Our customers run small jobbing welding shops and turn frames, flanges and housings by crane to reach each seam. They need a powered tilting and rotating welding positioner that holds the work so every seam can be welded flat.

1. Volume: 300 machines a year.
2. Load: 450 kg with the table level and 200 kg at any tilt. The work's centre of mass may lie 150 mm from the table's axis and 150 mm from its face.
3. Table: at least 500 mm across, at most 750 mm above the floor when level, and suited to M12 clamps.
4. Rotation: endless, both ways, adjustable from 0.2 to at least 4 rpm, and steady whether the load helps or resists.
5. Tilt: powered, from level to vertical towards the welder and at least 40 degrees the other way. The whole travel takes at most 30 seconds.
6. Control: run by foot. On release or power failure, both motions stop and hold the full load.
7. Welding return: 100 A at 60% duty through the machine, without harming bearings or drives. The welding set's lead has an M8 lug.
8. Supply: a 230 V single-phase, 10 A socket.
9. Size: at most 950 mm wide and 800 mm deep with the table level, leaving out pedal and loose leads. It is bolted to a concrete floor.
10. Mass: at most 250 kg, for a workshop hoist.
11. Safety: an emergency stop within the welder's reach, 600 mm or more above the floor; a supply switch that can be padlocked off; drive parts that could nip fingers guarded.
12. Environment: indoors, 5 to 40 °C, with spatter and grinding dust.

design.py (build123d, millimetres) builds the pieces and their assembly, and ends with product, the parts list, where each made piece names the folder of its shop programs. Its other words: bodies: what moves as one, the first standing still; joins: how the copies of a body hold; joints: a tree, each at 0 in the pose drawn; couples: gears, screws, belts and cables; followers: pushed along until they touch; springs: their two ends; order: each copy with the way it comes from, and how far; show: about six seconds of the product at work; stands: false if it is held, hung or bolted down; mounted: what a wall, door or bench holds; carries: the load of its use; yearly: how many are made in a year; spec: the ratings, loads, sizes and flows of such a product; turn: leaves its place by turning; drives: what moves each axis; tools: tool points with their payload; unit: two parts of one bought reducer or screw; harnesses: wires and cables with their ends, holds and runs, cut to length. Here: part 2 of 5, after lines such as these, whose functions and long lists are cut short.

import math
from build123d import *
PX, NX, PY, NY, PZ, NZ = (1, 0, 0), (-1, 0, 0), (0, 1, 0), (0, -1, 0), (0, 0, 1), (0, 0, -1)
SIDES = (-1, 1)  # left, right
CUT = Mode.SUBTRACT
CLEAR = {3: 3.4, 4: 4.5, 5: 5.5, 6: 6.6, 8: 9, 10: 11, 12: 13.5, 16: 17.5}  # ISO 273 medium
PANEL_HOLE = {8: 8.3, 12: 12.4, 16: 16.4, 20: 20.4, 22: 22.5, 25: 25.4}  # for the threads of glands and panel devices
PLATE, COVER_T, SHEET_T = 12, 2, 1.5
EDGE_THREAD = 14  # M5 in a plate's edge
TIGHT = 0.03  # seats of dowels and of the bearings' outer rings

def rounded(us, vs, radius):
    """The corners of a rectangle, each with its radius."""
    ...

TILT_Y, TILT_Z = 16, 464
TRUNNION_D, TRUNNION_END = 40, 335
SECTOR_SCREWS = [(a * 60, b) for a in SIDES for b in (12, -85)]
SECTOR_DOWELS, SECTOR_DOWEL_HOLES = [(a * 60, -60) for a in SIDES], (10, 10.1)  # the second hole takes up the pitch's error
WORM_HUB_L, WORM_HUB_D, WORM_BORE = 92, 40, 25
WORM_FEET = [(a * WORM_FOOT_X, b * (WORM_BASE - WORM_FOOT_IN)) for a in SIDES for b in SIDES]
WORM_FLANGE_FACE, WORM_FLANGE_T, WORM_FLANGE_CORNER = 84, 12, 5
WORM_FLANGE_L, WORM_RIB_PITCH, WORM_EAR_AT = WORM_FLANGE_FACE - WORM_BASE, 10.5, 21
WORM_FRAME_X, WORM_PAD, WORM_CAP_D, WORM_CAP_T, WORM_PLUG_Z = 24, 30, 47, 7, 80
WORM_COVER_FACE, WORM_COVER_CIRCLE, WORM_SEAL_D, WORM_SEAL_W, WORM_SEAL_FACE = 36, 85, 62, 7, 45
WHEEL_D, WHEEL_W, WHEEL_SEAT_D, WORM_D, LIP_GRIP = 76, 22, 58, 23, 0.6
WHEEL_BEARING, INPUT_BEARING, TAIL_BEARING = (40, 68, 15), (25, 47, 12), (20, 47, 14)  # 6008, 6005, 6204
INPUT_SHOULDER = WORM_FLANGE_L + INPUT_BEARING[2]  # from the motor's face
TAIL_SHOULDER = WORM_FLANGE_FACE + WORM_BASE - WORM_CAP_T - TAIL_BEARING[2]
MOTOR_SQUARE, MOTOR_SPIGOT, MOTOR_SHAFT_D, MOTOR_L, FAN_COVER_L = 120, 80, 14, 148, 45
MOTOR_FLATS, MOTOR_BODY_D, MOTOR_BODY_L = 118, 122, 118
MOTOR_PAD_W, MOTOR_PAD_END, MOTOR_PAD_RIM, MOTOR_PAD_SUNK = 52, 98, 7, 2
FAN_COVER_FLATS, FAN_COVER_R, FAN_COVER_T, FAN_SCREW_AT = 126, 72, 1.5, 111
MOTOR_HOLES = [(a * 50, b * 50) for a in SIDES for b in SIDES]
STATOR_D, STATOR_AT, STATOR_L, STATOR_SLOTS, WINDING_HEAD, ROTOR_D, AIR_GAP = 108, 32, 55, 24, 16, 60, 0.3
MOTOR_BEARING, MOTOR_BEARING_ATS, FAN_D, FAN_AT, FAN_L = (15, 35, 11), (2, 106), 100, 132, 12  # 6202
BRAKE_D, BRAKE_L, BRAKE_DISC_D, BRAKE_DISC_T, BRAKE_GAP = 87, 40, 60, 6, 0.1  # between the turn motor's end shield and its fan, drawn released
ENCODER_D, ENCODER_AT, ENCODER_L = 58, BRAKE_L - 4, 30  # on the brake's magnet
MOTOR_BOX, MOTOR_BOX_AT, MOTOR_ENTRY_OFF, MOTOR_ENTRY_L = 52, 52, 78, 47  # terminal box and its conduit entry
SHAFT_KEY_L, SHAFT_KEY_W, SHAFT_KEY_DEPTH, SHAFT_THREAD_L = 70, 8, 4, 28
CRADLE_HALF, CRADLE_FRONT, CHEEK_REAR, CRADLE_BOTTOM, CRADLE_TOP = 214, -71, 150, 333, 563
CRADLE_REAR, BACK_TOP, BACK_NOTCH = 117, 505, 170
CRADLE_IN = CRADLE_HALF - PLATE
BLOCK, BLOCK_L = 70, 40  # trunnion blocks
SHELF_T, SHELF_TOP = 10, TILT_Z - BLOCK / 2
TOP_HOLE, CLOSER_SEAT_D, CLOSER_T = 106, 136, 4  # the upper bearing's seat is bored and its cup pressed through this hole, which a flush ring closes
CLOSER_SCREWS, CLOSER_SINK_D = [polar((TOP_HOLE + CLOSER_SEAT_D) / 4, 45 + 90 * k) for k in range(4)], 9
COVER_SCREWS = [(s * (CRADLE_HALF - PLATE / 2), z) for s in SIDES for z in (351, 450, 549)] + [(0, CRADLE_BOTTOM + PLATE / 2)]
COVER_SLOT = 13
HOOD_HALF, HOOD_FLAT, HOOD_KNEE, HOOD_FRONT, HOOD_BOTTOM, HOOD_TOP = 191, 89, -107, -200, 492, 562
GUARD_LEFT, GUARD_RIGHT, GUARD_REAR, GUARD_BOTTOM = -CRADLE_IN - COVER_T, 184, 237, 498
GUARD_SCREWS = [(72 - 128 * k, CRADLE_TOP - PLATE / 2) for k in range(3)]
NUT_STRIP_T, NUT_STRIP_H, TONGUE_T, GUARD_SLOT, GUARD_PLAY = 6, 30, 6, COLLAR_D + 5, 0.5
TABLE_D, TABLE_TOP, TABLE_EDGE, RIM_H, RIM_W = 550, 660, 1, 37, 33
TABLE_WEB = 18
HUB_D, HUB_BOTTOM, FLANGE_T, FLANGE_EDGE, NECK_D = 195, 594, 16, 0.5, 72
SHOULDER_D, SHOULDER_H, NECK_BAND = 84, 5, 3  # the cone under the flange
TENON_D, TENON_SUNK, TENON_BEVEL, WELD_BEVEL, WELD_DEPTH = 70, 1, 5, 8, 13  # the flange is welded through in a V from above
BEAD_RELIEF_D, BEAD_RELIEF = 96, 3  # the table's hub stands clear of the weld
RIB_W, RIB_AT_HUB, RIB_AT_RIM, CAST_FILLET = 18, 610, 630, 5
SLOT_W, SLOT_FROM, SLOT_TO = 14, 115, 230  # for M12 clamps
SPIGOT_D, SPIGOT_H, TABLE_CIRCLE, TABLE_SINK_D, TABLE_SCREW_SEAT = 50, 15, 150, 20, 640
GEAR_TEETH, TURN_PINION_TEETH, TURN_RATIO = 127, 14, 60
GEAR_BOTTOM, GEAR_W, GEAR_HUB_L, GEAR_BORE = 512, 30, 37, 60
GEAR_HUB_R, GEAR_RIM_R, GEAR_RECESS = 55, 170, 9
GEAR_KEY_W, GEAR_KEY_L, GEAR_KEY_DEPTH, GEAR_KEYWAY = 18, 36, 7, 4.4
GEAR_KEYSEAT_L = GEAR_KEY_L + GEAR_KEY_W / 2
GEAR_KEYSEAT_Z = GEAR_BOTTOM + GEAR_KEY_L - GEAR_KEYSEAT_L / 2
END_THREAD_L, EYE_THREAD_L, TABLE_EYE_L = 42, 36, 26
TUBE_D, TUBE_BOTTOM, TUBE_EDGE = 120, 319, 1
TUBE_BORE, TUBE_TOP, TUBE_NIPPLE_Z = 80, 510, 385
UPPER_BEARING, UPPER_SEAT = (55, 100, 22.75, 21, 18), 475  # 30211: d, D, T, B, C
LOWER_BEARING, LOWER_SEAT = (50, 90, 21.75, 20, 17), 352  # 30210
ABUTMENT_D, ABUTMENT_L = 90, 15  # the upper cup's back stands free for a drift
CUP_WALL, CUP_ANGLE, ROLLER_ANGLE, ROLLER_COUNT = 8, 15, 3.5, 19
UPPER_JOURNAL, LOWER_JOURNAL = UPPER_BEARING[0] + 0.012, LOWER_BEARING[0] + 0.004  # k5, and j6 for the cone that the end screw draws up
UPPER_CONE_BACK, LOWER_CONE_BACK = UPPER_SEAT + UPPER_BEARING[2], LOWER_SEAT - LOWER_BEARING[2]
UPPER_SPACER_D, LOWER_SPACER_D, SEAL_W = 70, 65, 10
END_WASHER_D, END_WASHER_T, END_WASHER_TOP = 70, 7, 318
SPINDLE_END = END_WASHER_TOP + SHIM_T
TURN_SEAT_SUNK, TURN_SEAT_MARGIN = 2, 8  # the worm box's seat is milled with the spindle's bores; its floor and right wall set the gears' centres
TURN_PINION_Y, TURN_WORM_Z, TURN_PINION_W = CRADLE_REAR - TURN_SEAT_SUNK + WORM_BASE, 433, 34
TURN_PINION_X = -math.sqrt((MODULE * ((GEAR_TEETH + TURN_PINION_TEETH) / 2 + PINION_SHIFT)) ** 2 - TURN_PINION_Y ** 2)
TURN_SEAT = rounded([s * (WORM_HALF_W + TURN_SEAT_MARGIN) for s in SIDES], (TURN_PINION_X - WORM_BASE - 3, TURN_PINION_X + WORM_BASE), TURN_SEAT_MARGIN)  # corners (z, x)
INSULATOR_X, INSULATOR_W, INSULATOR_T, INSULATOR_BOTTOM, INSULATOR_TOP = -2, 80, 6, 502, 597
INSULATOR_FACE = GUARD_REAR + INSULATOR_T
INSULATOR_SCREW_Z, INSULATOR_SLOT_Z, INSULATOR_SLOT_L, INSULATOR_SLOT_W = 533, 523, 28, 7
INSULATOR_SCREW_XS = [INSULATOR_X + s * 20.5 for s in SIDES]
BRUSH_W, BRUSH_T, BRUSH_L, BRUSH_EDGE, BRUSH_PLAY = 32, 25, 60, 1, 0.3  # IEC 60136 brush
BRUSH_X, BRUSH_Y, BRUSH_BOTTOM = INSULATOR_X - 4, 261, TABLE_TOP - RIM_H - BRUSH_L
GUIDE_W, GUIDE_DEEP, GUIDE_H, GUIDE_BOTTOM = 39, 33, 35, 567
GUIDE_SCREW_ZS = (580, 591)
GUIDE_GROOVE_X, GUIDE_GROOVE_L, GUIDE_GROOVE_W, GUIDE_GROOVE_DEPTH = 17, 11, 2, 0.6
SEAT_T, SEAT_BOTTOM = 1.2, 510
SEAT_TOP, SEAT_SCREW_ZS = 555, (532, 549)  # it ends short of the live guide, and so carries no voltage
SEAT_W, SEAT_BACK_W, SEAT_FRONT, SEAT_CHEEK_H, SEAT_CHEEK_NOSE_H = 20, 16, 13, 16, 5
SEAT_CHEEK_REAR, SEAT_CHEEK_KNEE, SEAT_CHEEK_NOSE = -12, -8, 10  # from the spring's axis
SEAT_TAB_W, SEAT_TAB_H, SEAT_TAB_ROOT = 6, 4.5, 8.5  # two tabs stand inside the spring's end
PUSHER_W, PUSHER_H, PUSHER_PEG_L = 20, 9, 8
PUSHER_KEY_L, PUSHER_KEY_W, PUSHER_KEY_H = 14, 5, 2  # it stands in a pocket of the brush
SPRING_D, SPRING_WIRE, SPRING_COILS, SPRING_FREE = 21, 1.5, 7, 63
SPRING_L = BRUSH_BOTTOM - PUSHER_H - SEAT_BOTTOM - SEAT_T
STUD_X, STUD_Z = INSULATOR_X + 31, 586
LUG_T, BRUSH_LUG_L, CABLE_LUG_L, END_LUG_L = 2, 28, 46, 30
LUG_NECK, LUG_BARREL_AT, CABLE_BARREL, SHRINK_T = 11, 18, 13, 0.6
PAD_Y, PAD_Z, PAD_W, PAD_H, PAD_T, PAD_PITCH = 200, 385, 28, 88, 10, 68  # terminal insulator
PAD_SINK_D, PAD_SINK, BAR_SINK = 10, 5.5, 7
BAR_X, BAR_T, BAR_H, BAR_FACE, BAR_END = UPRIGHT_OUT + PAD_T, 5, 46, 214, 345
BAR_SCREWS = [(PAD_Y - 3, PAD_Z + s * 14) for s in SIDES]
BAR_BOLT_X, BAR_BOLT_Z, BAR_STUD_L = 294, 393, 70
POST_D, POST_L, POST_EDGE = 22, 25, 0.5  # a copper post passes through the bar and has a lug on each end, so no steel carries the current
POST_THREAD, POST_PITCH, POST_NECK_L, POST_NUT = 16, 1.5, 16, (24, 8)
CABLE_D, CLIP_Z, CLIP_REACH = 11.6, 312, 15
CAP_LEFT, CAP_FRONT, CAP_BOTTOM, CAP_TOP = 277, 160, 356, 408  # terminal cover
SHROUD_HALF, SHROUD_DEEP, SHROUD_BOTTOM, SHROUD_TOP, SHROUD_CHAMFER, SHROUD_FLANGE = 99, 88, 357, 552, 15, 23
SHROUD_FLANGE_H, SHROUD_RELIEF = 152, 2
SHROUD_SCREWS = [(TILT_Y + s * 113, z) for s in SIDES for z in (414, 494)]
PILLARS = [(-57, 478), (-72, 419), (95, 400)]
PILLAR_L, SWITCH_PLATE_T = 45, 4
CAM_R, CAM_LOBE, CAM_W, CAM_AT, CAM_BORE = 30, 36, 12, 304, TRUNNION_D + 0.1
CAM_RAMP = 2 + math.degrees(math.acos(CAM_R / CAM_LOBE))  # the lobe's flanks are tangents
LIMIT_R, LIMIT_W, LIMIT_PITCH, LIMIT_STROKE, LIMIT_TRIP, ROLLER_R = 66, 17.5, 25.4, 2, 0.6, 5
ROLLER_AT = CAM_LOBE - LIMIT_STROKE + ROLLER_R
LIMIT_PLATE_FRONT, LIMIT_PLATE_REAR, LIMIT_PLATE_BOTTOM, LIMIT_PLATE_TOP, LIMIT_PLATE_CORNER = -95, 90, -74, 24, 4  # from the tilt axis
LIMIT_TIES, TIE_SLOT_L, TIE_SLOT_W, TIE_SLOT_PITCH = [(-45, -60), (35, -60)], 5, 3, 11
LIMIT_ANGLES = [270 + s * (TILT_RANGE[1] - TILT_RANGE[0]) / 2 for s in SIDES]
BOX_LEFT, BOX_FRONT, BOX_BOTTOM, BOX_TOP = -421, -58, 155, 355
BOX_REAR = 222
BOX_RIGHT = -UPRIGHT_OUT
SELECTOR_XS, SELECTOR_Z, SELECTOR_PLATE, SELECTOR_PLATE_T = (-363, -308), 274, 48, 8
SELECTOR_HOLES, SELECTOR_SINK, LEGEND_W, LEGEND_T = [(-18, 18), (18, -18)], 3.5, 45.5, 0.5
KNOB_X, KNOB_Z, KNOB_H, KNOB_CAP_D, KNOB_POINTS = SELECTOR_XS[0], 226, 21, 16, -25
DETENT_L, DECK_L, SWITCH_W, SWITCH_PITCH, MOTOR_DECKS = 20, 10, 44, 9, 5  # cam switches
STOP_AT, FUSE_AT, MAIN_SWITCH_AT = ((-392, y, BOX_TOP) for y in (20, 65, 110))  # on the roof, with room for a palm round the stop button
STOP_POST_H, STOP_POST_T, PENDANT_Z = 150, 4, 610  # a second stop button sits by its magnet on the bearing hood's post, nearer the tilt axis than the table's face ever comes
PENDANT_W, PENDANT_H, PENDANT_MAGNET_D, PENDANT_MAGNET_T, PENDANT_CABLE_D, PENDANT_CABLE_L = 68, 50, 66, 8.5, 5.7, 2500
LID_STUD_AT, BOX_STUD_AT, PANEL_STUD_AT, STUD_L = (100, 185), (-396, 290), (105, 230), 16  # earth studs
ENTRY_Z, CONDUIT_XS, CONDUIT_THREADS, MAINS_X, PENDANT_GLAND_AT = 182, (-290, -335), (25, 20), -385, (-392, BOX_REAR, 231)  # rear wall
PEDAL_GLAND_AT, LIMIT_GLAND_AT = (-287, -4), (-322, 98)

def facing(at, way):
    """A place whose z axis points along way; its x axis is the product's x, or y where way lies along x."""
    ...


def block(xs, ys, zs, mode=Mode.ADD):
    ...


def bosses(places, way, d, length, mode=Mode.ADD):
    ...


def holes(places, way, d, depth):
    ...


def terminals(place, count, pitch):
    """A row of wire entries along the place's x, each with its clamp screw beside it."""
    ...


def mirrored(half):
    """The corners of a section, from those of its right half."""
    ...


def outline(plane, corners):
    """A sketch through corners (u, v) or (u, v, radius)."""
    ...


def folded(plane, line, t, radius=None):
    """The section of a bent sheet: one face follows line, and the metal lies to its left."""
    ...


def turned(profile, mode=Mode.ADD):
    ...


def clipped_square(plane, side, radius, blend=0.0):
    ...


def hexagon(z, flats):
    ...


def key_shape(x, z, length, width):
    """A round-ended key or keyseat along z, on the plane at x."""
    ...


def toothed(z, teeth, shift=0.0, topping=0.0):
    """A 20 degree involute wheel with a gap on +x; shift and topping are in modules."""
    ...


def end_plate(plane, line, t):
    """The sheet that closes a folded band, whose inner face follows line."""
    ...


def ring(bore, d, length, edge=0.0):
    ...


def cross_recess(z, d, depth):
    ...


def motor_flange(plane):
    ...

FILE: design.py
def make_worm_flange():
    with BuildPart() as p:  # z = 0 is the motor's face
        extrude(motor_flange(Plane.XY), WORM_FLANGE_T)
        turned([(0, WORM_FLANGE_T), (48, WORM_FLANGE_T), (41, WORM_FLANGE_T + 6), (32, WORM_FLANGE_T + 6), (32, WORM_FLANGE_L), (0, WORM_FLANGE_L)])
        holes([(x, y, 0) for x, y in MOTOR_HOLES], PZ, CLEAR[8], WORM_FLANGE_T)
        holes([(0, 0, 0)], PZ, MOTOR_SPIGOT, 3.5)
        Hole(INPUT_BEARING[1] / 2)
    return p.part


def make_ball_bearing(bore, d, wide):
    race = (d - bore) / 8
    with BuildPart() as p:  # with two shields
        add(ring(bore + 0.1, d, wide))
        for z in (0, wide - 0.5):
            add(Pos(0, 0, z) * ring(bore + 2 * race, d - 2 * race, 0.5), mode=CUT)
    return p.part


def make_worm_seal(bore, d):
    shaft, r, w = bore / 2, d / 2 + 0.15, WORM_SEAL_W
    face = [(r, 0), (r - 3, 0), (r - 3.5, -0.8), (shaft + 2, -0.8), (shaft + 0.3, 0)]
    lip = [(shaft + 1, -3), (shaft - LIP_GRIP, -4.5), (shaft - LIP_GRIP, -5.5), (shaft + 2.5, -5.5), (shaft + 2.5, -2.3)]
    with BuildPart() as p:
        turned([*face, *lip, (r - 2, -2.3), (r - 2, -w), (r, -w)])
    return p.part


def make_oil_plug():
    with BuildPart() as p:
        turned([(0, -8), (5, -8), (5, 0), (8, 0), (8, 4, 1), (0, 4)])
        extrude(hexagon(4, 6), -4, mode=CUT)
    return p.part


def make_worm_cap():
    with BuildPart() as p:
        turned([(0, 0), (WORM_CAP_D / 2, 0), (WORM_CAP_D / 2, WORM_CAP_T, 1), (0, WORM_CAP_T)])
    return p.part


def make_rating_plate():
    with BuildPart() as p:
        with BuildSketch():
            RectangleRounded(40, 29, 2)
        extrude(amount=0.5)
    return p.part


def make_worm_wheel():
    shoulder = WORM_COVER_FACE - WHEEL_BEARING[2]
    with BuildPart() as p:  # the hollow output hub
        with Locations((0, 0, -WORM_HUB_L / 2)):
            for d, length in ((WORM_HUB_D, WORM_HUB_L), (WORM_HUB_D + 6, 2 * shoulder - 0.1), (WHEEL_SEAT_D, WHEEL_W)):
                Cylinder(d / 2, length)
        Hole(WORM_BORE / 2)
        block((0, WORM_BORE / 2 + 3.3), (-SHAFT_KEY_W / 2, SHAFT_KEY_W / 2), (-WORM_HUB_L, 0), CUT)
    return p.part


def make_worm_rim():
    return ring(WHEEL_SEAT_D, WHEEL_D, WHEEL_W)  # cast on the hub


def make_worm():
    bore, neck, tail, end = MOTOR_SHAFT_D / 2, INPUT_BEARING[0] / 2, TAIL_BEARING[0] / 2, TAIL_SHOULDER + TAIL_BEARING[2] - 1
    near, far = INPUT_SHOULDER + 0.05, TAIL_SHOULDER - 0.05
    with BuildPart() as p:  # z = 0 is the motor's face
        turned([(0, 5), (neck, 5), (neck, near), (neck + 2.5, near), (neck + 2.5, near + 6), (WORM_D / 2, near + 6), (WORM_D / 2, far), (tail, far), (tail, end), (0, end)])
        holes([(0, 0, 0)], PZ, MOTOR_SHAFT_D, INPUT_SHOULDER - 1)
        block((0, bore + 2.3), (-2.5, 2.5), (0, INPUT_SHOULDER - 1), CUT)
    return p.part


FAN_SCREWS = [facing((s * FAN_COVER_FLATS / 2, 0, -FAN_SCREW_AT), (s, 0, 0)) for s in SIDES]


def motor(entry, socket):
    """Shaft along +z from the flange face, terminal box on -y; entry: the way along z that the conduit leaves its socket."""
    lid, front = facing((0, -MOTOR_ENTRY_OFF - 12, -MOTOR_BOX_AT), NY), MOTOR_BEARING_ATS[0] + MOTOR_BEARING[2]
    with BuildPart() as p:
        with BuildSketch():
            add(clipped_square(Plane.XY, MOTOR_FLATS, MOTOR_BODY_D / 2))
            with PolarLocations(0, 4), PolarLocations(MOTOR_BODY_D / 2, 6, start_angle=27.5, angular_range=42):  # cooling grooves
                Rectangle(2.4, 3, mode=CUT)
        extrude(amount=-MOTOR_BODY_L)
        extrude(motor_flange(Plane.XY), -WORM_FLANGE_T)
        with PolarLocations(0, 4):  # a pad on each flat, three of them with a sunk panel
            block((0, MOTOR_FLATS / 2), (-MOTOR_PAD_W / 2, MOTOR_PAD_W / 2), (-MOTOR_PAD_END, 0))
        with BuildSketch(*[Plane.YZ.rotated((0, 0, 90 * k)).offset(MOTOR_FLATS / 2) for k in range(3)]):
            with Locations((0, -(WORM_FLANGE_T + MOTOR_PAD_END) / 2)):
                RectangleRounded(MOTOR_PAD_W - 2 * MOTOR_PAD_RIM, MOTOR_PAD_END - WORM_FLANGE_T - 2 * MOTOR_PAD_RIM, 3)
        extrude(amount=-MOTOR_PAD_SUNK, mode=CUT)
        bosses([(0, 0, 0)], PZ, MOTOR_SPIGOT - 0.04, 3)
        holes([(x, y, 0) for x, y in MOTOR_HOLES], NZ, 8, WORM_FLANGE_T)
        with Locations(lid):
            Box(MOTOR_BOX - 2, MOTOR_BOX - 2, 36, align=(Align.CENTER, Align.CENTER, Align.MAX))
            Box(MOTOR_BOX, MOTOR_BOX, 4)
            with GridLocations(MOTOR_BOX - 10, MOTOR_BOX - 10, 2, 2):
                Cylinder(2.8, 8)
        bosses([(0, -MOTOR_ENTRY_OFF, -MOTOR_BOX_AT)], (0, 0, entry), socket, MOTOR_ENTRY_L)
        extrude(Pos(0, -MOTOR_ENTRY_OFF) * hexagon(entry * (MOTOR_ENTRY_L - 10) - MOTOR_BOX_AT, socket + 5), 6, both=True)
        holes([(0, 0, 3)], NZ, MOTOR_BEARING[0] + 1, MOTOR_L)
        holes([(0, 0, -front)], NZ, STATOR_D, MOTOR_BEARING_ATS[1] - front)
        holes([(0, 0, -at) for at in MOTOR_BEARING_ATS], NZ, *MOTOR_BEARING[1:])
        with Locations(*FAN_SCREWS):
            Hole(2, 12)
    return p.part


def make_tilt_motor():
    return motor(-1, 19)


def make_turn_motor():
    return motor(1, 23)


def stator_slots(mode):
    with Locations((0, 0, -STATOR_AT - STATOR_L / 2)), PolarLocations(ROTOR_D / 2 + 9, STATOR_SLOTS):
        Box(12, 4.5, STATOR_L, mode=mode)


def make_stator():
    with BuildPart() as p:
        bosses([(0, 0, -STATOR_AT)], NZ, STATOR_D, STATOR_L)
        Hole(ROTOR_D / 2 + AIR_GAP)
        stator_slots(CUT)
    return p.part


def make_winding():
    inner, outer = ROTOR_D / 2 + 2, STATOR_D / 2 - 5
    with BuildPart() as p:
        stator_slots(Mode.ADD)
        for face, out in ((-STATOR_AT, WINDING_HEAD), (-STATOR_AT - STATOR_L, -WINDING_HEAD)):
            turned([(inner, face), (outer - 3, face), (outer, face + out / 2), (outer - 3, face + out), (inner + 2, face + out)])
    return p.part


def make_motor_shaft(tail=0):
    r, end = MOTOR_SHAFT_D / 2 - 0.01, -FAN_AT - FAN_L - tail
    with BuildPart() as p:  # with the cage rotor
        turned([(0, 30), (r, 30), (r, 3), (MOTOR_BEARING[0] / 2, 3), (MOTOR_BEARING[0] / 2, end), (0, end)])
        extrude(key_shape(4, 17, 20, 5), 5)
        bosses([(0, 0, -STATOR_AT)], NZ, ROTOR_D, STATOR_L)
        add(Pos(0, 0, -STATOR_AT - STATOR_L - WINDING_HEAD / 2) * ring(ROTOR_D - 22, ROTOR_D - 2, STATOR_L + WINDING_HEAD))
    return p.part


def make_brake():
    """z = 0 lies on the motor's end shield, against which springs press the armature and the disc."""
    room = BRAKE_DISC_T + 2 * BRAKE_GAP
    screws = [(*polar(36, 120 * k), 0) for k in range(3)]
    with BuildPart() as p:  # magnet and armature on three screws
        bosses([(0, 0, room)], PZ, BRAKE_D, ENCODER_AT - room)
        bosses(screws, PZ, 7, BRAKE_L)
        Hole(12)
    return p.part


def make_brake_disc():
    return ring(MOTOR_BEARING[0], BRAKE_DISC_D, BRAKE_DISC_T)  # splined to the motor's shaft


def make_encoder():
    return ring(MOTOR_BEARING[0] + 0.1, ENCODER_D, ENCODER_L, 1)  # hollow shaft; its lead ends in the motor's terminal box


def make_motor_fan():
    with BuildPart() as p:
        bosses([(0, 0, 0)], PZ, FAN_D, 2)
        bosses([(0, 0, 0)], PZ, MOTOR_BEARING[0] + 8, FAN_L)
        with PolarLocations(0, 8):
            block((15, FAN_D / 2 - 1), (-0.75, 0.75), (0, FAN_L))
        Hole(MOTOR_BEARING[0] / 2)
    return p.part


def make_fan_cover(tail=0):
    end, length = Plane.XY.offset(-MOTOR_L - tail), FAN_COVER_L + tail
    with BuildPart() as p:
        extrude(clipped_square(end, FAN_COVER_FLATS, FAN_COVER_R, 16), length)
        chamfer(p.edges().group_by(Axis.Z)[0], FAN_COVER_T)
        extrude(clipped_square(end.offset(FAN_COVER_T), FAN_COVER_FLATS - 2 * FAN_COVER_T, FAN_COVER_R - FAN_COVER_T, 16 - FAN_COVER_T), length, mode=CUT)
        with Locations(end), GridLocations(10, 44, 9, 2):  # air inlets
            Box(5, 38, 6, mode=CUT)
        with Locations(*FAN_SCREWS):
            bosses([(0, 0, 0)], NZ, 12, (FAN_COVER_FLATS - MOTOR_FLATS) / 2)
            CounterSinkHole(2, 3.8, 10, 90)
    return p.part


def make_fan_screw():
    with BuildPart() as p:
        turned([(0, -10), (2, -10), (2, -1.8), (3.5, -0.3), (0, -0.3)])
        cross_recess(0, 4, 1.8)
    return p.part


# ================================================================ cradle
def cradle_side(for_sector):
    with BuildPart() as p:
        block((0, PLATE), (CRADLE_FRONT, CHEEK_REAR), (CRADLE_BOTTOM - TILT_Z, CRADLE_TOP - TILT_Z))
        holes([(0, TILT_Y, 0)], PX, TRUNNION_D, PLATE)
        holes([(PLATE / 2, CRADLE_FRONT, z - TILT_Z) for x, z in COVER_SCREWS if x > 0], PY, 5, EDGE_THREAD)
        if for_sector:
            holes([(0, TILT_Y + u, v) for u, v in SECTOR_SCREWS], PX, 10, PLATE)
            holes([(0, TILT_Y + u, v) for u, v in SECTOR_DOWELS], PX, 10 - TIGHT, PLATE)
    return p.part


def make_left_cheek():
    return cradle_side(False)


def make_right_cheek():
    return cradle_side(True)


def make_cradle_top():
    right, rear = GUARD_RIGHT - COVER_T - GUARD_PLAY, GUARD_REAR - COVER_T
    corners = [(-CRADLE_IN, CRADLE_FRONT), (CRADLE_IN, CRADLE_FRONT), (CRADLE_IN, CHEEK_REAR), (right, CHEEK_REAR),
               (right, rear, 2 * COVER_T), (-CRADLE_IN, rear, 2 * COVER_T)]
    with BuildPart() as p:
        extrude(outline(Plane.XY, corners), PLATE)
        with Locations((0, 0, PLATE)):
            CounterBoreHole(TOP_HOLE / 2, CLOSER_SEAT_D / 2, CLOSER_T)
        holes([(x, y, 0) for x, y in CLOSER_SCREWS], PZ, 4, PLATE)
        holes([(x, rear, PLATE / 2) for x, z in GUARD_SCREWS], NY, 5, EDGE_THREAD)
    return p.part


def make_closing_ring():
    with BuildPart() as p:
        with BuildSketch():
            Circle(CLOSER_SEAT_D / 2 - 0.2)
            Circle(NECK_D / 2 + 1, mode=CUT)
        extrude(amount=CLOSER_T)
        with Locations(*[(x, y, CLOSER_T) for x, y in CLOSER_SCREWS]):
            CounterSinkHole(CLEAR[4] / 2, CLOSER_SINK_D / 2, counter_sink_angle=90)
    return p.part


def make_cradle_floor():
    with BuildPart() as p:
        block((-CRADLE_IN, CRADLE_IN), (CRADLE_FRONT, CRADLE_REAR), (0, PLATE))
        Hole(TUBE_D / 2 + 0.1)
        holes([(0, CRADLE_FRONT, PLATE / 2)], PY, 5, EDGE_THREAD)
    return p.part


def make_cradle_shelf():
    with BuildPart() as p:
        block((-CRADLE_IN, CRADLE_IN), (CRADLE_FRONT, CRADLE_REAR - PLATE), (0, SHELF_T))
        Hole(TUBE_D / 2 + 0.1)
    return p.part


def make_cradle_back():
    with BuildPart() as p:
        bottom, sill, top = (z - TURN_WORM_Z for z in (CRADLE_BOTTOM + PLATE, BACK_TOP, CRADLE_TOP - PLATE))
        half = [(CRADLE_IN, bottom), (CRADLE_IN, top), (BACK_NOTCH, top), (BACK_NOTCH, sill, 5)]  # the gear turns in the notch
        extrude(outline(Plane.XZ, mirrored(half)), PLATE)
        extrude(outline(Plane.ZX, TURN_SEAT), -TURN_SEAT_SUNK, mode=CUT)
        holes([(TURN_PINION_X + x, 0, z) for z, x in WORM_FEET], NY, CLEAR[8], PLATE)
    return p.part


def make_trunnion_block():
    with BuildPart() as p:
        Box(BLOCK_L, BLOCK, BLOCK)
        holes([(-BLOCK_L / 2, 0, 0)], PX, TRUNNION_D, BLOCK_L)
        holes([(0, 0, 0)], NY, CLEAR[10], BLOCK)
    return p.part


def make_bearing_tube():
    r, upper, lower = TUBE_D / 2, (UPPER_BEARING[1] - TIGHT) / 2, (LOWER_BEARING[1] - TIGHT) / 2
    c = TUBE_EDGE
    profile = [(lower + c, TUBE_BOTTOM), (r - c, TUBE_BOTTOM), (r, TUBE_BOTTOM + c), (r, TUBE_TOP - c), (r - c, TUBE_TOP), (upper + c, TUBE_TOP), (upper, TUBE_TOP - c),
               (upper, UPPER_SEAT), (ABUTMENT_D / 2, UPPER_SEAT), (ABUTMENT_D / 2, UPPER_SEAT - ABUTMENT_L), (TUBE_BORE / 2, UPPER_SEAT - ABUTMENT_L),
               (TUBE_BORE / 2, LOWER_SEAT), (lower, LOWER_SEAT), (lower, TUBE_BOTTOM + c)]
    with BuildPart() as p:
        turned([(u, z - TUBE_BOTTOM) for u, z in profile])
        holes([(0, -r, TUBE_NIPPLE_Z - TUBE_BOTTOM)], PY, 6, r)  # grease for both bearings; it leaves under the upper seal's lip, which faces out
    return p.part


def make_front_cover():
    notch, sill, high = HOOD_HALF - 6, HOOD_BOTTOM + 8 - CRADLE_BOTTOM, CRADLE_TOP - CRADLE_BOTTOM
    with BuildPart() as p:
        block((-CRADLE_HALF, CRADLE_HALF), (-COVER_T, 0), (0, high))
        block((-notch, notch), (-COVER_T, 0), (sill, high - PLATE), CUT)  # window for the gear
        holes([(x, 0, z - CRADLE_BOTTOM) for x, z in COVER_SCREWS], NY, CLEAR[5], COVER_T)
        with BuildSketch(Plane.XZ):
            with Locations(*[(x, z - CRADLE_BOTTOM) for x, z in COVER_SCREWS if x]):
                SlotOverall(COVER_SLOT, CLEAR[5], rotation=90)
        extrude(amount=COVER_T, mode=CUT)
    return p.part


def hood_line(inset=0.0):
    slant = math.atan2(HOOD_KNEE - HOOD_FRONT, HOOD_HALF - HOOD_FLAT)
    half = [(HOOD_FLAT - inset * math.tan(slant / 2), HOOD_FRONT + inset),
            (HOOD_HALF - inset, HOOD_KNEE + inset * math.tan(math.pi / 4 - slant / 2)), (HOOD_HALF - inset, CRADLE_FRONT - COVER_T)]
    return [(-x, y) for x, y in half[::-1]] + half


def make_hood_band():
    with BuildPart() as p:
        extrude(folded(Plane.XY, hood_line(), COVER_T), HOOD_TOP - HOOD_BOTTOM)
    return p.part


def make_hood_plate():
    return end_plate(Plane.XY, hood_line(COVER_T), COVER_T)


def make_rear_guard():
    line = [(GUARD_RIGHT, CRADLE_REAR), (GUARD_RIGHT, GUARD_REAR), (GUARD_LEFT, GUARD_REAR), (GUARD_LEFT, CHEEK_REAR + GUARD_PLAY)]
    high = CRADLE_TOP - GUARD_BOTTOM
    with BuildPart() as p:
        extrude(folded(Plane.XY, line, COVER_T), high)
        block((0, GUARD_RIGHT), (CRADLE_REAR, CHEEK_REAR + GUARD_PLAY), (high - PLATE - GUARD_PLAY, high), CUT)  # under the cradle's top
        holes([(x, GUARD_REAR, z - GUARD_BOTTOM) for x, z in GUARD_SCREWS], NY, CLEAR[5], COVER_T)
        holes([(x, GUARD_REAR, INSULATOR_SCREW_Z - GUARD_BOTTOM) for x in INSULATOR_SCREW_XS], NY, CLEAR[6], COVER_T)
    return p.part


def make_guard_floor():
    left, right, rear = GUARD_LEFT + COVER_T, GUARD_RIGHT - COVER_T, GUARD_REAR - COVER_T
    with BuildPart() as p:
        extrude(outline(Plane.XY, [(right, CRADLE_REAR), (right, rear, COVER_T), (left, rear, COVER_T), (left, CRADLE_REAR)]), COVER_T)
        block((left, left + COVER_T), (CRADLE_REAR, CHEEK_REAR + GUARD_PLAY), (0, COVER_T), CUT)  # clears the left cheek
        with BuildSketch():
            with Locations((TURN_PINION_X, CRADLE_REAR)):
                SlotCenterToCenter(2 * (TURN_PINION_Y - CRADLE_REAR), GUARD_SLOT, rotation=90)
        extrude(amount=COVER_T, mode=CUT)
    return p.part


def make_guard_tongue():
    with BuildPart() as p:  # fills the slot in the guard's floor
        block((1 - GUARD_SLOT / 2, GUARD_SLOT / 2 - 1), (0, TURN_PINION_Y - CRADLE_REAR - GUARD_SLOT / 2), (0, TONGUE_T))
        chamfer(p.edges().filter_by(Axis.Z).group_by(Axis.Y)[-1], 2)
    return p.part


def make_nut_strip():
    with BuildPart() as p:
        block((-INSULATOR_W / 2, INSULATOR_W / 2), (-NUT_STRIP_T, 0), (-NUT_STRIP_H / 2, NUT_STRIP_H / 2))
        holes([(x - INSULATOR_X, 0, 0) for x in INSULATOR_SCREW_XS], NY, 6, NUT_STRIP_T)
    return p.part


# ================================================================ table and spindle
CENTRING_RINGS = [[(r - 0.75, -0.5), (r + 0.75, -0.5), (r + 0.75, 1), (r - 0.75, 1)] for r in range(100, 251, 50)]
TABLE_SCREWS = [polar(TABLE_CIRCLE / 2, 30 + 60 * k) for k in range(6)]
TABLE_EYES = [(s * TABLE_CIRCLE / 2, 0) for s in SIDES]  # M12 for the two eye bolts that lift the machine

def table_casting(stock=0.0):
    """Hub, web, rim and ribs; z = 0 is the hub's machined face."""
    r, top = TABLE_D / 2, TABLE_TOP - HUB_BOTTOM
    web, rim = top - TABLE_WEB, top - RIM_H
    start, end = Vector(HUB_D / 2 - 2, 0, RIB_AT_HUB - HUB_BOTTOM), Vector(r - RIM_W + 5, 0, RIB_AT_RIM - HUB_BOTTOM)
    half = [(RIB_W / 2, 0, 2), (RIB_W / 2 + 1, web + 1 - start.Z)]  # with draft
    section = outline(Plane(origin=start, x_dir=PY, z_dir=end - start), mirrored(half))
    rib = extrude(section, (end - start).length, mode=Mode.PRIVATE).split(Plane.XY.offset(web + TABLE_WEB / 2), Keep.BOTTOM)
    with BuildPart(mode=Mode.PRIVATE) as p:
        turned([(0, -stock), (HUB_D / 2 - 3 * stock / web, -stock), (HUB_D / 2 + 3, web), (r - RIM_W - 1, web), (r - RIM_W + stock / (web - rim), rim - stock),
                (r + stock, rim - stock), (r + 1.3 * stock, top + stock), (0, top + stock)])
        with PolarLocations(0, 4):
            add(rib)
        fillet(p.edges(Select.NEW) + p.edges().filter_by(GeomType.CIRCLE).filter_by_position(Axis.Z, web - 0.1, web + 0.1), CAST_FILLET)
    add(p.part)


def make_table():
    r, bore, top, c = TABLE_D / 2, SPIGOT_D / 2, TABLE_TOP - HUB_BOTTOM, TABLE_EDGE
    with BuildPart() as p:
        table_casting()
        chamfer(p.edges().filter_by(GeomType.CIRCLE).group_by(SortBy.RADIUS)[-1], c)
        holes([(0, 0, 0)], PZ, BEAD_RELIEF_D, BEAD_RELIEF)
        turned([(0, BEAD_RELIEF), (bore + c, BEAD_RELIEF), (bore, BEAD_RELIEF + c), (bore, top - c), (bore + c, top), (0, top)], CUT)
        holes([(x, y, top) for x, y in TABLE_EYES], NZ, 12, TABLE_EYE_L)
        with BuildSketch(Plane.XY.offset(top)):
            with PolarLocations((SLOT_FROM + SLOT_TO) / 2, 4, start_angle=45):
                SlotOverall(SLOT_TO - SLOT_FROM, SLOT_W)
        extrude(amount=-RIM_H, mode=CUT)
        for groove in CENTRING_RINGS:
            turned([(u, top + v) for u, v in groove], CUT)
        with Locations(*[(x, y, top) for x, y in TABLE_SCREWS]):
            CounterBoreHole(CLEAR[12] / 2, TABLE_SINK_D / 2, TABLE_TOP - TABLE_SCREW_SEAT)
    return p.part


def make_spindle():
    """z = 0 is the flange's face."""
    under, end, neck, spigot, tenon = HUB_BOTTOM - FLANGE_T, SPINDLE_END, NECK_D / 2, SPIGOT_D / 2 - 0.015, TENON_D / 2 - 0.05
    gear, upper, lower, band, top = GEAR_BORE / 2 - 0.01, UPPER_JOURNAL / 2, LOWER_JOURNAL / 2, under - SHOULDER_H - NECK_BAND, HUB_BOTTOM + SPIGOT_H
    seats = [(0, end), (lower - 1, end), (lower, end + 1), (lower, LOWER_SEAT + 3), (upper - 1, LOWER_SEAT + 8), (upper - 1, UPPER_SEAT - 5), (upper, UPPER_SEAT - 2),
             (upper, GEAR_BOTTOM + 0.5), (gear, GEAR_BOTTOM + 0.5), (gear, GEAR_BOTTOM + GEAR_HUB_L)]
    shoulder = [(neck, GEAR_BOTTOM + GEAR_HUB_L), (neck, band), (neck + 0.5, band + 0.5), (neck + 0.5, under - SHOULDER_H), (SHOULDER_D / 2, under - 0.5), (SHOULDER_D / 2, under)]
    head = [(tenon, under), (tenon, HUB_BOTTOM - WELD_DEPTH), (tenon - TENON_BEVEL, HUB_BOTTOM - TENON_SUNK), (spigot, HUB_BOTTOM - TENON_SUNK),
            (spigot, top - 1), (spigot - 1, top), (0, top)]
    with BuildPart() as p:
        turned([(r, z - HUB_BOTTOM) for r, z in seats + shoulder + head])
        extrude(key_shape(GEAR_BORE / 2 - GEAR_KEY_DEPTH, GEAR_KEYSEAT_Z - HUB_BOTTOM, GEAR_KEYSEAT_L, GEAR_KEY_W), 8, mode=CUT)  # DIN 6885 18 x 11
        holes([(0, 0, end - HUB_BOTTOM)], PZ, 16, END_THREAD_L)
        holes([(0, 0, SPIGOT_H)], NZ, 16, EYE_THREAD_L)  # M16 for the eye that lifts spindle and cradle
    return p.part


def make_spindle_flange():
    bore, r, c = TENON_D / 2, HUB_D / 2, FLANGE_EDGE
    with BuildPart() as p:
        turned([(bore + 1, -FLANGE_T), (r - c, -FLANGE_T), (r, c - FLANGE_T), (r, -c), (r - c, 0), (bore + WELD_BEVEL, 0), (bore, -WELD_DEPTH), (bore, 1 - FLANGE_T)])
        holes([(x, y, 0) for x, y in TABLE_SCREWS], NZ, 12, FLANGE_T)
    return p.part


def gear_recess(face, outward, beyond=0.0):
    """The cast hollow between hub and rim."""
    floor, mouth = face - outward * GEAR_RECESS, face + outward * beyond
    return [(GEAR_HUB_R - beyond, mouth), (GEAR_HUB_R + GEAR_RECESS, floor, 5), (GEAR_RIM_R - GEAR_RECESS, floor, 5), (GEAR_RIM_R + beyond, mouth)]


def make_spindle_gear():
    with BuildPart() as p:
        extrude(toothed(0, GEAR_TEETH), GEAR_W, dir=PZ)
        r = GEAR_BORE / 2
        turned([(0, GEAR_W), (GEAR_HUB_R, GEAR_W), (GEAR_HUB_R + GEAR_W - GEAR_HUB_L, GEAR_HUB_L), (0, GEAR_HUB_L)])
        turned([(0, 0), (r + 1, 0), (r, 1), (r, GEAR_HUB_L - 1), (r + 1, GEAR_HUB_L), (0, GEAR_HUB_L)], CUT)
        for face, outward in ((0, -1), (GEAR_W, 1)):
            turned(gear_recess(face, outward), CUT)
        block((0, r + GEAR_KEYWAY), (-GEAR_KEY_W / 2, GEAR_KEY_W / 2), (0, GEAR_HUB_L), CUT)  # DIN 6885 18 x 11
    return p.part


def raceway(sizes, along, angle):
    """A point (r, z) of a taper bearing: so far along the cup's raceway, and at that angle from the apex where all its cones meet."""
    small = sizes[1] / 2 - CUP_WALL
    z, r = polar(small / math.sin(math.radians(CUP_ANGLE)) + along, angle)
    return r, z - small / math.tan(math.radians(CUP_ANGLE))


def make_bearing_cup(sizes):
    """z = 0 is the cup's back face, for cone and rollers too."""
    bore, d, _, _, wide = sizes
    with BuildPart() as p:
        turned([(d / 2 - CUP_WALL, 0), (d / 2, 0, 1), (d / 2, wide), (d / 2 - CUP_WALL + wide * math.tan(math.radians(CUP_ANGLE)), wide)])
    return p.part


def make_bearing_cone(sizes):
    bore, d, total, wide, cup = sizes
    track = CUP_ANGLE - ROLLER_ANGLE
    ribs = [raceway(sizes, along, track + rise) for along, rise in ((1.7, 0.6), (1.7, 0), (cup - 1.45, 0), (cup - 1.45, 1.2))]
    with BuildPart() as p:
        turned([(bore / 2, total - wide), (ribs[0][0], total - wide), *ribs, (ribs[-1][0], total), (bore / 2, total, 1)])
    return p.part


def make_bearing_rollers(sizes):
    middle, ends = CUP_ANGLE - ROLLER_ANGLE / 2, (2, sizes[4] - 1.5)
    small, large = (math.dist(raceway(sizes, along, middle), raceway(sizes, along, CUP_ANGLE)) - 0.02 for along in ends)
    r, z = raceway(sizes, sum(ends) / 2, middle)
    with BuildPart() as p:  # in their pressed cage
        turned([raceway(sizes, along, middle + rise) for along, rise in ((0, 0.4), (0, 0.9), (ends[1] + 2, 0.9), (ends[1] + 2, 0.4))])
        with PolarLocations(r, ROLLER_COUNT, start_angle=180 / ROLLER_COUNT), Locations(Pos(0, 0, z) * Rot(0, middle, 0)):
            Cone(small, large, ends[1] - ends[0])
    return p.part


def make_lip_seal(bore, d):
    with BuildPart() as p:  # z = 0 is its closed side
        r = bore / 2
        turned([(r + 1, 0), (d / 2, 0), (d / 2, SEAL_W), (d / 2 - 2, SEAL_W), (d / 2 - 2, 2), (r + 3, 2), (r + 3, 8), (r - LIP_GRIP, 8), (r - LIP_GRIP, 7), (r + 1, 5)])
    return p.part


def make_upper_spacer():
    return ring(UPPER_BEARING[0] + 0.1, UPPER_SPACER_D, GEAR_BOTTOM - UPPER_CONE_BACK, 0.5)


def make_lower_spacer():
    return ring(LOWER_BEARING[0] + 0.1, LOWER_SPACER_D, LOWER_CONE_BACK - END_WASHER_TOP, 0.5)


def make_end_washer():
    return ring(CLEAR[16], END_WASHER_D, END_WASHER_T, 1)


# ================================================================ welding return
def make_brush_insulator():
    """The origin lies on the brush's middle plane, at the plate's lower edge."""
    with BuildPart() as p:
        with BuildSketch(Plane.XZ):
            with Locations((-BRUSH_X, -INSULATOR_BOTTOM)):
                with Locations((INSULATOR_X, INSULATOR_BOTTOM)):
                    Rectangle(INSULATOR_W, INSULATOR_TOP - INSULATOR_BOTTOM, align=(Align.CENTER, Align.MIN))
                with Locations(*[(x, INSULATOR_SLOT_Z) for x in INSULATOR_SCREW_XS]):  # it is raised as the brush wears
                    SlotOverall(INSULATOR_SLOT_L, INSULATOR_SLOT_W, rotation=90, mode=CUT)
                for d, places in ((CLEAR[6], [(STUD_X, STUD_Z)]), (CLEAR[5], [(INSULATOR_X, z) for z in GUIDE_SCREW_ZS]), (4, [(BRUSH_X, z) for z in SEAT_SCREW_ZS])):
                    with Locations(*places):
                        Circle(d / 2, mode=CUT)
        extrude(amount=INSULATOR_T)
    return p.part


def make_brush_guide():
    back = INSULATOR_FACE - BRUSH_Y
    with BuildPart() as p:
        block((-GUIDE_W / 2, GUIDE_W / 2), (back, back + GUIDE_DEEP), (0, GUIDE_H))
        fillet(p.edges().filter_by(Axis.Z), 1)
        Box(BRUSH_W + BRUSH_PLAY, BRUSH_T + BRUSH_PLAY, 2 * GUIDE_H, mode=CUT)
        holes([(INSULATOR_X - BRUSH_X, back, z - GUIDE_BOTTOM) for z in GUIDE_SCREW_ZS], PY, 5, 6)
        with BuildSketch(Plane.XZ.offset(-back - GUIDE_DEEP)):
            with Locations(*[(s * GUIDE_GROOVE_X, GUIDE_H / 2) for s in SIDES]):
                SlotOverall(GUIDE_GROOVE_L, GUIDE_GROOVE_W, rotation=90)
        extrude(amount=GUIDE_GROOVE_DEPTH, mode=CUT)
    return p.part


def make_spring_seat():
    back, side, high = INSULATOR_FACE - BRUSH_Y, SEAT_W / 2 + 2 * SEAT_T, SEAT_CHEEK_H
    slant = [(SEAT_CHEEK_KNEE, high), (SEAT_CHEEK_NOSE, SEAT_CHEEK_NOSE_H), (SEAT_CHEEK_NOSE, high)]
    tab = [(-SEAT_TAB_ROOT - SEAT_T, 0), (2 * SEAT_T - SEAT_TAB_ROOT, 0), (2 * SEAT_T - SEAT_TAB_ROOT, SEAT_TAB_H)]
    with BuildPart() as p:
        extrude(folded(Plane.XZ.offset(-SEAT_CHEEK_REAR), [(-side, high), (-side, 0), (side, 0), (side, high)], SEAT_T), SEAT_CHEEK_REAR - SEAT_CHEEK_NOSE)
        extrude(outline(Plane.YZ, slant), side, both=True, mode=CUT)
        block((-SEAT_W / 2, SEAT_W / 2), (0, SEAT_FRONT), (0, SEAT_T))
        extrude(folded(Plane.YZ, [(back, SEAT_TOP - SEAT_BOTTOM), (back, 0), (0, 0)], SEAT_T), SEAT_BACK_W / 2, both=True)
        Box(SEAT_TAB_W + 2 * SEAT_T, 2 * SEAT_TAB_ROOT + SEAT_T, 2 * SEAT_T, mode=CUT)
        mirror(extrude(folded(Plane.YZ, tab, SEAT_T), SEAT_TAB_W / 2, both=True), Plane.XZ)
        holes([(0, back, z - SEAT_BOTTOM) for z in SEAT_SCREW_ZS], PY, CLEAR[4], SEAT_T)
    return p.part


def make_brush():
    half = BRUSH_W / 2
    with BuildPart() as p:
        extrude(outline(Plane.XZ, [(6 - half, 0), (half - 6, 0), (half, 6), (half, BRUSH_L), (-half, BRUSH_L), (-half, 6)]), BRUSH_T / 2, both=True)
        chamfer(p.edges().filter_by(Axis.Z), BRUSH_EDGE)
        with BuildSketch():
            SlotOverall(PUSHER_KEY_L + 0.2, PUSHER_KEY_W + 0.2)
        extrude(amount=PUSHER_KEY_H + 0.5, mode=CUT)
    return p.part


def make_brush_pusher():
    with BuildPart() as p:
        with BuildSketch():
            RectangleRounded(PUSHER_W, PUSHER_W, 4)
        extrude(amount=PUSHER_H)
        with BuildSketch(Plane.XY.offset(PUSHER_H)):
            SlotOverall(PUSHER_KEY_L, PUSHER_KEY_W)
        extrude(amount=PUSHER_KEY_H)
        bosses([(0, 0, 0)], NZ, SPRING_D - 2 * SPRING_WIRE - 0.5, PUSHER_PEG_L)
    return p.part


def make_brush_spring():
    return ring(SPRING_D - 2 * SPRING_WIRE, SPRING_D, SPRING_L)


def lug_barrel(barrel, length, skin=0.0):
    with BuildPart() as p:
        with BuildSketch(Plane.YZ.offset(LUG_NECK)):
            with Locations((0, LUG_T / 2)):
                Ellipse(barrel / 2 + skin, LUG_T / 2 + skin)
        with BuildSketch(Plane.YZ.offset(LUG_BARREL_AT)):
            with Locations((0, barrel / 2)):
                Circle(barrel / 2 + skin)
        loft()
        bosses([(LUG_BARREL_AT, 0, barrel / 2)], PX, barrel + 2 * skin, length - LUG_BARREL_AT)
    return p.part


def make_lug(stud, barrel, length):
    """A tube lug: the palm lies on z = 0, the barrel points along +x."""
    with BuildPart() as p:
        bosses([(0, 0, 0)], PZ, 19, LUG_T)
        block((0, LUG_NECK), (-barrel / 2, barrel / 2), (0, LUG_T))
        add(lug_barrel(barrel, length))
        Hole(stud / 2 + 0.2)
    return p.part


def make_lug_sleeve():
    with BuildPart() as p:
        add(lug_barrel(CABLE_BARREL, CABLE_LUG_L, SHRINK_T))
        add(lug_barrel(CABLE_BARREL, CABLE_LUG_L), mode=CUT)
    return p.part


def make_cable_clip():
    with BuildPart() as p:
        middle = (-PLATE / 2, CABLE_D / 2 + SHEET_T, 0)
        bosses([middle], PX, CABLE_D + 2 * SHEET_T, PLATE)
        block((-PLATE / 2, PLATE / 2), (0, SHEET_T), (-CLIP_REACH - 6, 0))
        holes([middle], PX, CABLE_D, PLATE)
        holes([(0, 0, -CLIP_REACH)], PY, CLEAR[5], SHEET_T)
    return p.part


def make_terminal_insulator():
    with BuildPart() as p:
        with BuildSketch():
            RectangleRounded(PAD_W, PAD_H, 3)
        extrude(amount=PAD_T)
        with Locations(*[(0, s * PAD_PITCH / 2, PAD_T) for s in SIDES]):
            CounterBoreHole(CLEAR[5] / 2, PAD_SINK_D / 2, PAD_SINK)
        with Locations(*[facing((y - PAD_Y, z - PAD_Z, 0), NZ) for y, z in BAR_SCREWS]):  # heads sunk clear of the upright
            CounterBoreHole(CLEAR[5] / 2, PAD_SINK_D / 2, BAR_SINK)
    return p.part


def make_terminal_bar():
    rear = BAR_FACE + BAR_T - PAD_Y
    with BuildPart() as p:
        extrude(folded(Plane.XY, [(BAR_END - BAR_X, rear), (0, rear), (0, -12)], BAR_T), BAR_H / 2, both=True)
        holes([(0, y - PAD_Y, z - PAD_Z) for y, z in BAR_SCREWS], PX, 5, BAR_T)
        holes([(BAR_BOLT_X - BAR_X, rear, BAR_BOLT_Z - PAD_Z)], NY, PANEL_HOLE[POST_THREAD], BAR_T)
    return p.part


def make_terminal_post():
    """z = 0 is the shoulder that bears on the bar."""
    r, neck, c, lead_in = POST_D / 2, POST_THREAD / 2, POST_EDGE, 0.6 * POST_PITCH
    with BuildPart() as p:
        turned([(0, -POST_L), (r - c, -POST_L), (r, c - POST_L), (r, 0), (neck, 0), (neck, POST_NECK_L - lead_in), (neck - lead_in, POST_NECK_L), (0, POST_NECK_L)])
        Hole(4)  # M8 for the stud
        holes([(0, 0, 0)], NZ, CLEAR[8], POST_L)
    return p.part


CAP_LINE = [(BAR_FACE - CAP_FRONT, CAP_TOP - CAP_BOTTOM), (0, CAP_TOP - CAP_BOTTOM), (0, 0)]


def make_terminal_cover():
    with BuildPart() as p:
        extrude(folded(Plane.YZ.offset(SHEET_T), CAP_LINE, SHEET_T), BAR_END - CAP_LEFT - 2 * SHEET_T)
    return p.part


def make_terminal_side():
    rear, knee, foot = CAP_LINE
    with BuildPart() as p:
        extrude(outline(Plane.YZ, [rear, (*knee, 2 * SHEET_T), foot, (rear[0], 0)]), SHEET_T)
    return p.part


# ================================================================ bearing hood and tilt limits
def shroud_line(inset=0.0):
    half, high, cut = SHROUD_HALF - inset, SHROUD_TOP - SHROUD_BOTTOM - inset, SHROUD_CHAMFER - inset * (2 - math.sqrt(2))
    return [(half, 0), (half, high - cut), (half - cut, high), (cut - half, high), (-half, high - cut), (-half, 0)]


def make_bearing_hood():
    """x = 0 lies on the upright."""
    bend = 2 * SHEET_T
    with BuildPart() as p:
        extrude(folded(Plane.XY, [(-2 * bend, SHROUD_HALF - SHEET_T), (0, SHROUD_HALF - SHEET_T), (0, SHROUD_HALF + SHROUD_FLANGE)], SHEET_T), SHROUD_FLANGE_H)
        mirror(about=Plane.XZ)
        extrude(folded(Plane.YZ.offset(-bend - 1), shroud_line(), SHEET_T), bend + 1 - SHROUD_DEEP)
        lip = extrude(folded(Plane.YZ, shroud_line(), SHEET_T), -bend - 1, mode=Mode.PRIVATE)
        add(lip.split(Plane.XY.offset(SHROUD_FLANGE_H + SHROUD_RELIEF)))
        holes([(0, y - TILT_Y, z - SHROUD_BOTTOM) for y, z in SHROUD_SCREWS], NX, CLEAR[5], SHEET_T)
    return p.part


def make_bearing_hood_end():
    return end_plate(Plane.YZ, shroud_line(SHEET_T), SHEET_T)


def make_stop_post():
    """z = 0 is the face that carries the stop button's magnet, and the origin lies at the magnet's middle."""
    half = PENDANT_W / 2
    with BuildPart() as p:
        extrude(outline(Plane.XY, rounded((-half, half), (half - STOP_POST_H, half), 6)), -STOP_POST_T)
    return p.part


def make_pillar():
    return ring(CLEAR[5], 10, PILLAR_L)


LIMIT_SCREWS = [tuple(Vector(LIMIT_R, s * LIMIT_PITCH / 2).rotate(Axis.Z, angle))[:2] for angle in LIMIT_ANGLES for s in SIDES]


def make_limit_plate():
    front, rear, bottom, top, r = LIMIT_PLATE_FRONT, LIMIT_PLATE_REAR, LIMIT_PLATE_BOTTOM, LIMIT_PLATE_TOP, LIMIT_PLATE_CORNER
    notch = mirrored([(CAM_R + 2, top, r), (CAM_R + 2, -CAM_R - 2, CAM_R - 2)])  # round the bearing's ring
    with BuildPart() as p:
        extrude(outline(Plane.XY, [(front, top, r), (front, bottom, r), (rear, bottom, r), (rear, top, r), *notch]), SWITCH_PLATE_T)
        with Locations(*LIMIT_TIES), GridLocations(1, TIE_SLOT_PITCH, 1, 2):
            Box(TIE_SLOT_L, TIE_SLOT_W, 2 * SWITCH_PLATE_T, mode=CUT)
        holes([(y - TILT_Y, z - TILT_Z, 0) for y, z in PILLARS], PZ, CLEAR[5], SWITCH_PLATE_T)
        holes([(u, v, 0) for u, v in LIMIT_SCREWS], PZ, 4, SWITCH_PLATE_T)
    return p.part


def make_limit_cam():
    with BuildPart() as p:  # the lobe points along +x
        with BuildSketch():
            with BuildLine():
                Polyline(polar(CAM_R, -CAM_RAMP), polar(CAM_LOBE, -2), polar(CAM_LOBE, 2), polar(CAM_R, CAM_RAMP))
                CenterArc((0, 0), CAM_R, CAM_RAMP, 360 - 2 * CAM_RAMP)
            make_face()
            Circle(CAM_BORE / 2, mode=CUT)
        extrude(amount=CAM_W)
        holes([(0, 0, CAM_W / 2)], NX, 6, CAM_R)
    return p.part


LIMIT_TERMINALS = facing((9, 0, -LIMIT_W / 2), PX)


def make_limit_switch():
    with BuildPart() as p:  # the plunger points along -x
        block((-15, 9), (-24.5, 24.5), (-LIMIT_W, 0))
        fillet(p.edges().filter_by(Axis.Z), 2)
        holes([(0, s * LIMIT_PITCH / 2, 0) for s in SIDES], NZ, 4.3, LIMIT_W)
        block((-15, -1), (-3.05, 3.05), (-LIMIT_W / 2 - 4.05, -LIMIT_W / 2 + 4.05), CUT)
        terminals(LIMIT_TERMINALS, 2, SWITCH_PITCH)
    return p.part


def make_limit_plunger():
    roller = ROLLER_AT - LIMIT_R
    with BuildPart() as p:
        block((roller, -4), (-3, 3), (-LIMIT_W / 2 - 4, -LIMIT_W / 2 + 4))
        bosses([(roller, 0, -LIMIT_W / 2 - 3)], PZ, 2 * ROLLER_R, 6)
    return p.part


# ================================================================ control box
def on_left(x, at):
    """A place at (y, z) that looks to the left, with its x axis toward the operator."""
    return Location(Plane(origin=(x, *at), x_dir=NY, z_dir=NX))


def selector_cutout(place):
    with Locations(place):
        holes([(0, 0, 0)], NZ, 10, SHEET_T)
        holes([(u, v, 0) for u, v in SELECTOR_HOLES], NZ, CLEAR[3], SHEET_T)


def make_box_shell():
    """Rear, roof and front; like the other box pieces it is drawn from the floor at the table's axis."""
    line = [(BOX_REAR, BOX_BOTTOM), (BOX_REAR, BOX_TOP), (BOX_FRONT, BOX_TOP), (BOX_FRONT, BOX_BOTTOM)]
    with BuildPart() as p:
        extrude(folded(Plane.YZ.offset(BOX_LEFT), line, SHEET_T), BOX_RIGHT - BOX_LEFT)
        for x in SELECTOR_XS:
            selector_cutout(facing((x, BOX_FRONT, SELECTOR_Z), NY))
        holes([(KNOB_X, BOX_FRONT, KNOB_Z)], PY, PANEL_HOLE[8], SHEET_T)
        for x, d in zip(CONDUIT_XS, CONDUIT_THREADS):
            holes([(x, BOX_REAR, ENTRY_Z)], NY, PANEL_HOLE[d], SHEET_T)
        holes([(MAINS_X, BOX_REAR, ENTRY_Z), PENDANT_GLAND_AT], NY, PANEL_HOLE[16], SHEET_T)
        holes([(*LIMIT_GLAND_AT, BOX_TOP)], NZ, PANEL_HOLE[12], SHEET_T)
        selector_cutout(Pos(MAIN_SWITCH_AT))
        holes([FUSE_AT], NZ, PANEL_HOLE[12], SHEET_T)
        holes([STOP_AT], NZ, PANEL_HOLE[22], SHEET_T)  # IEC 60947-5-1 22 mm device
        holes([(BOX_STUD_AT[0], BOX_REAR, BOX_STUD_AT[1])], NY, 5, SHEET_T)
    return p.part
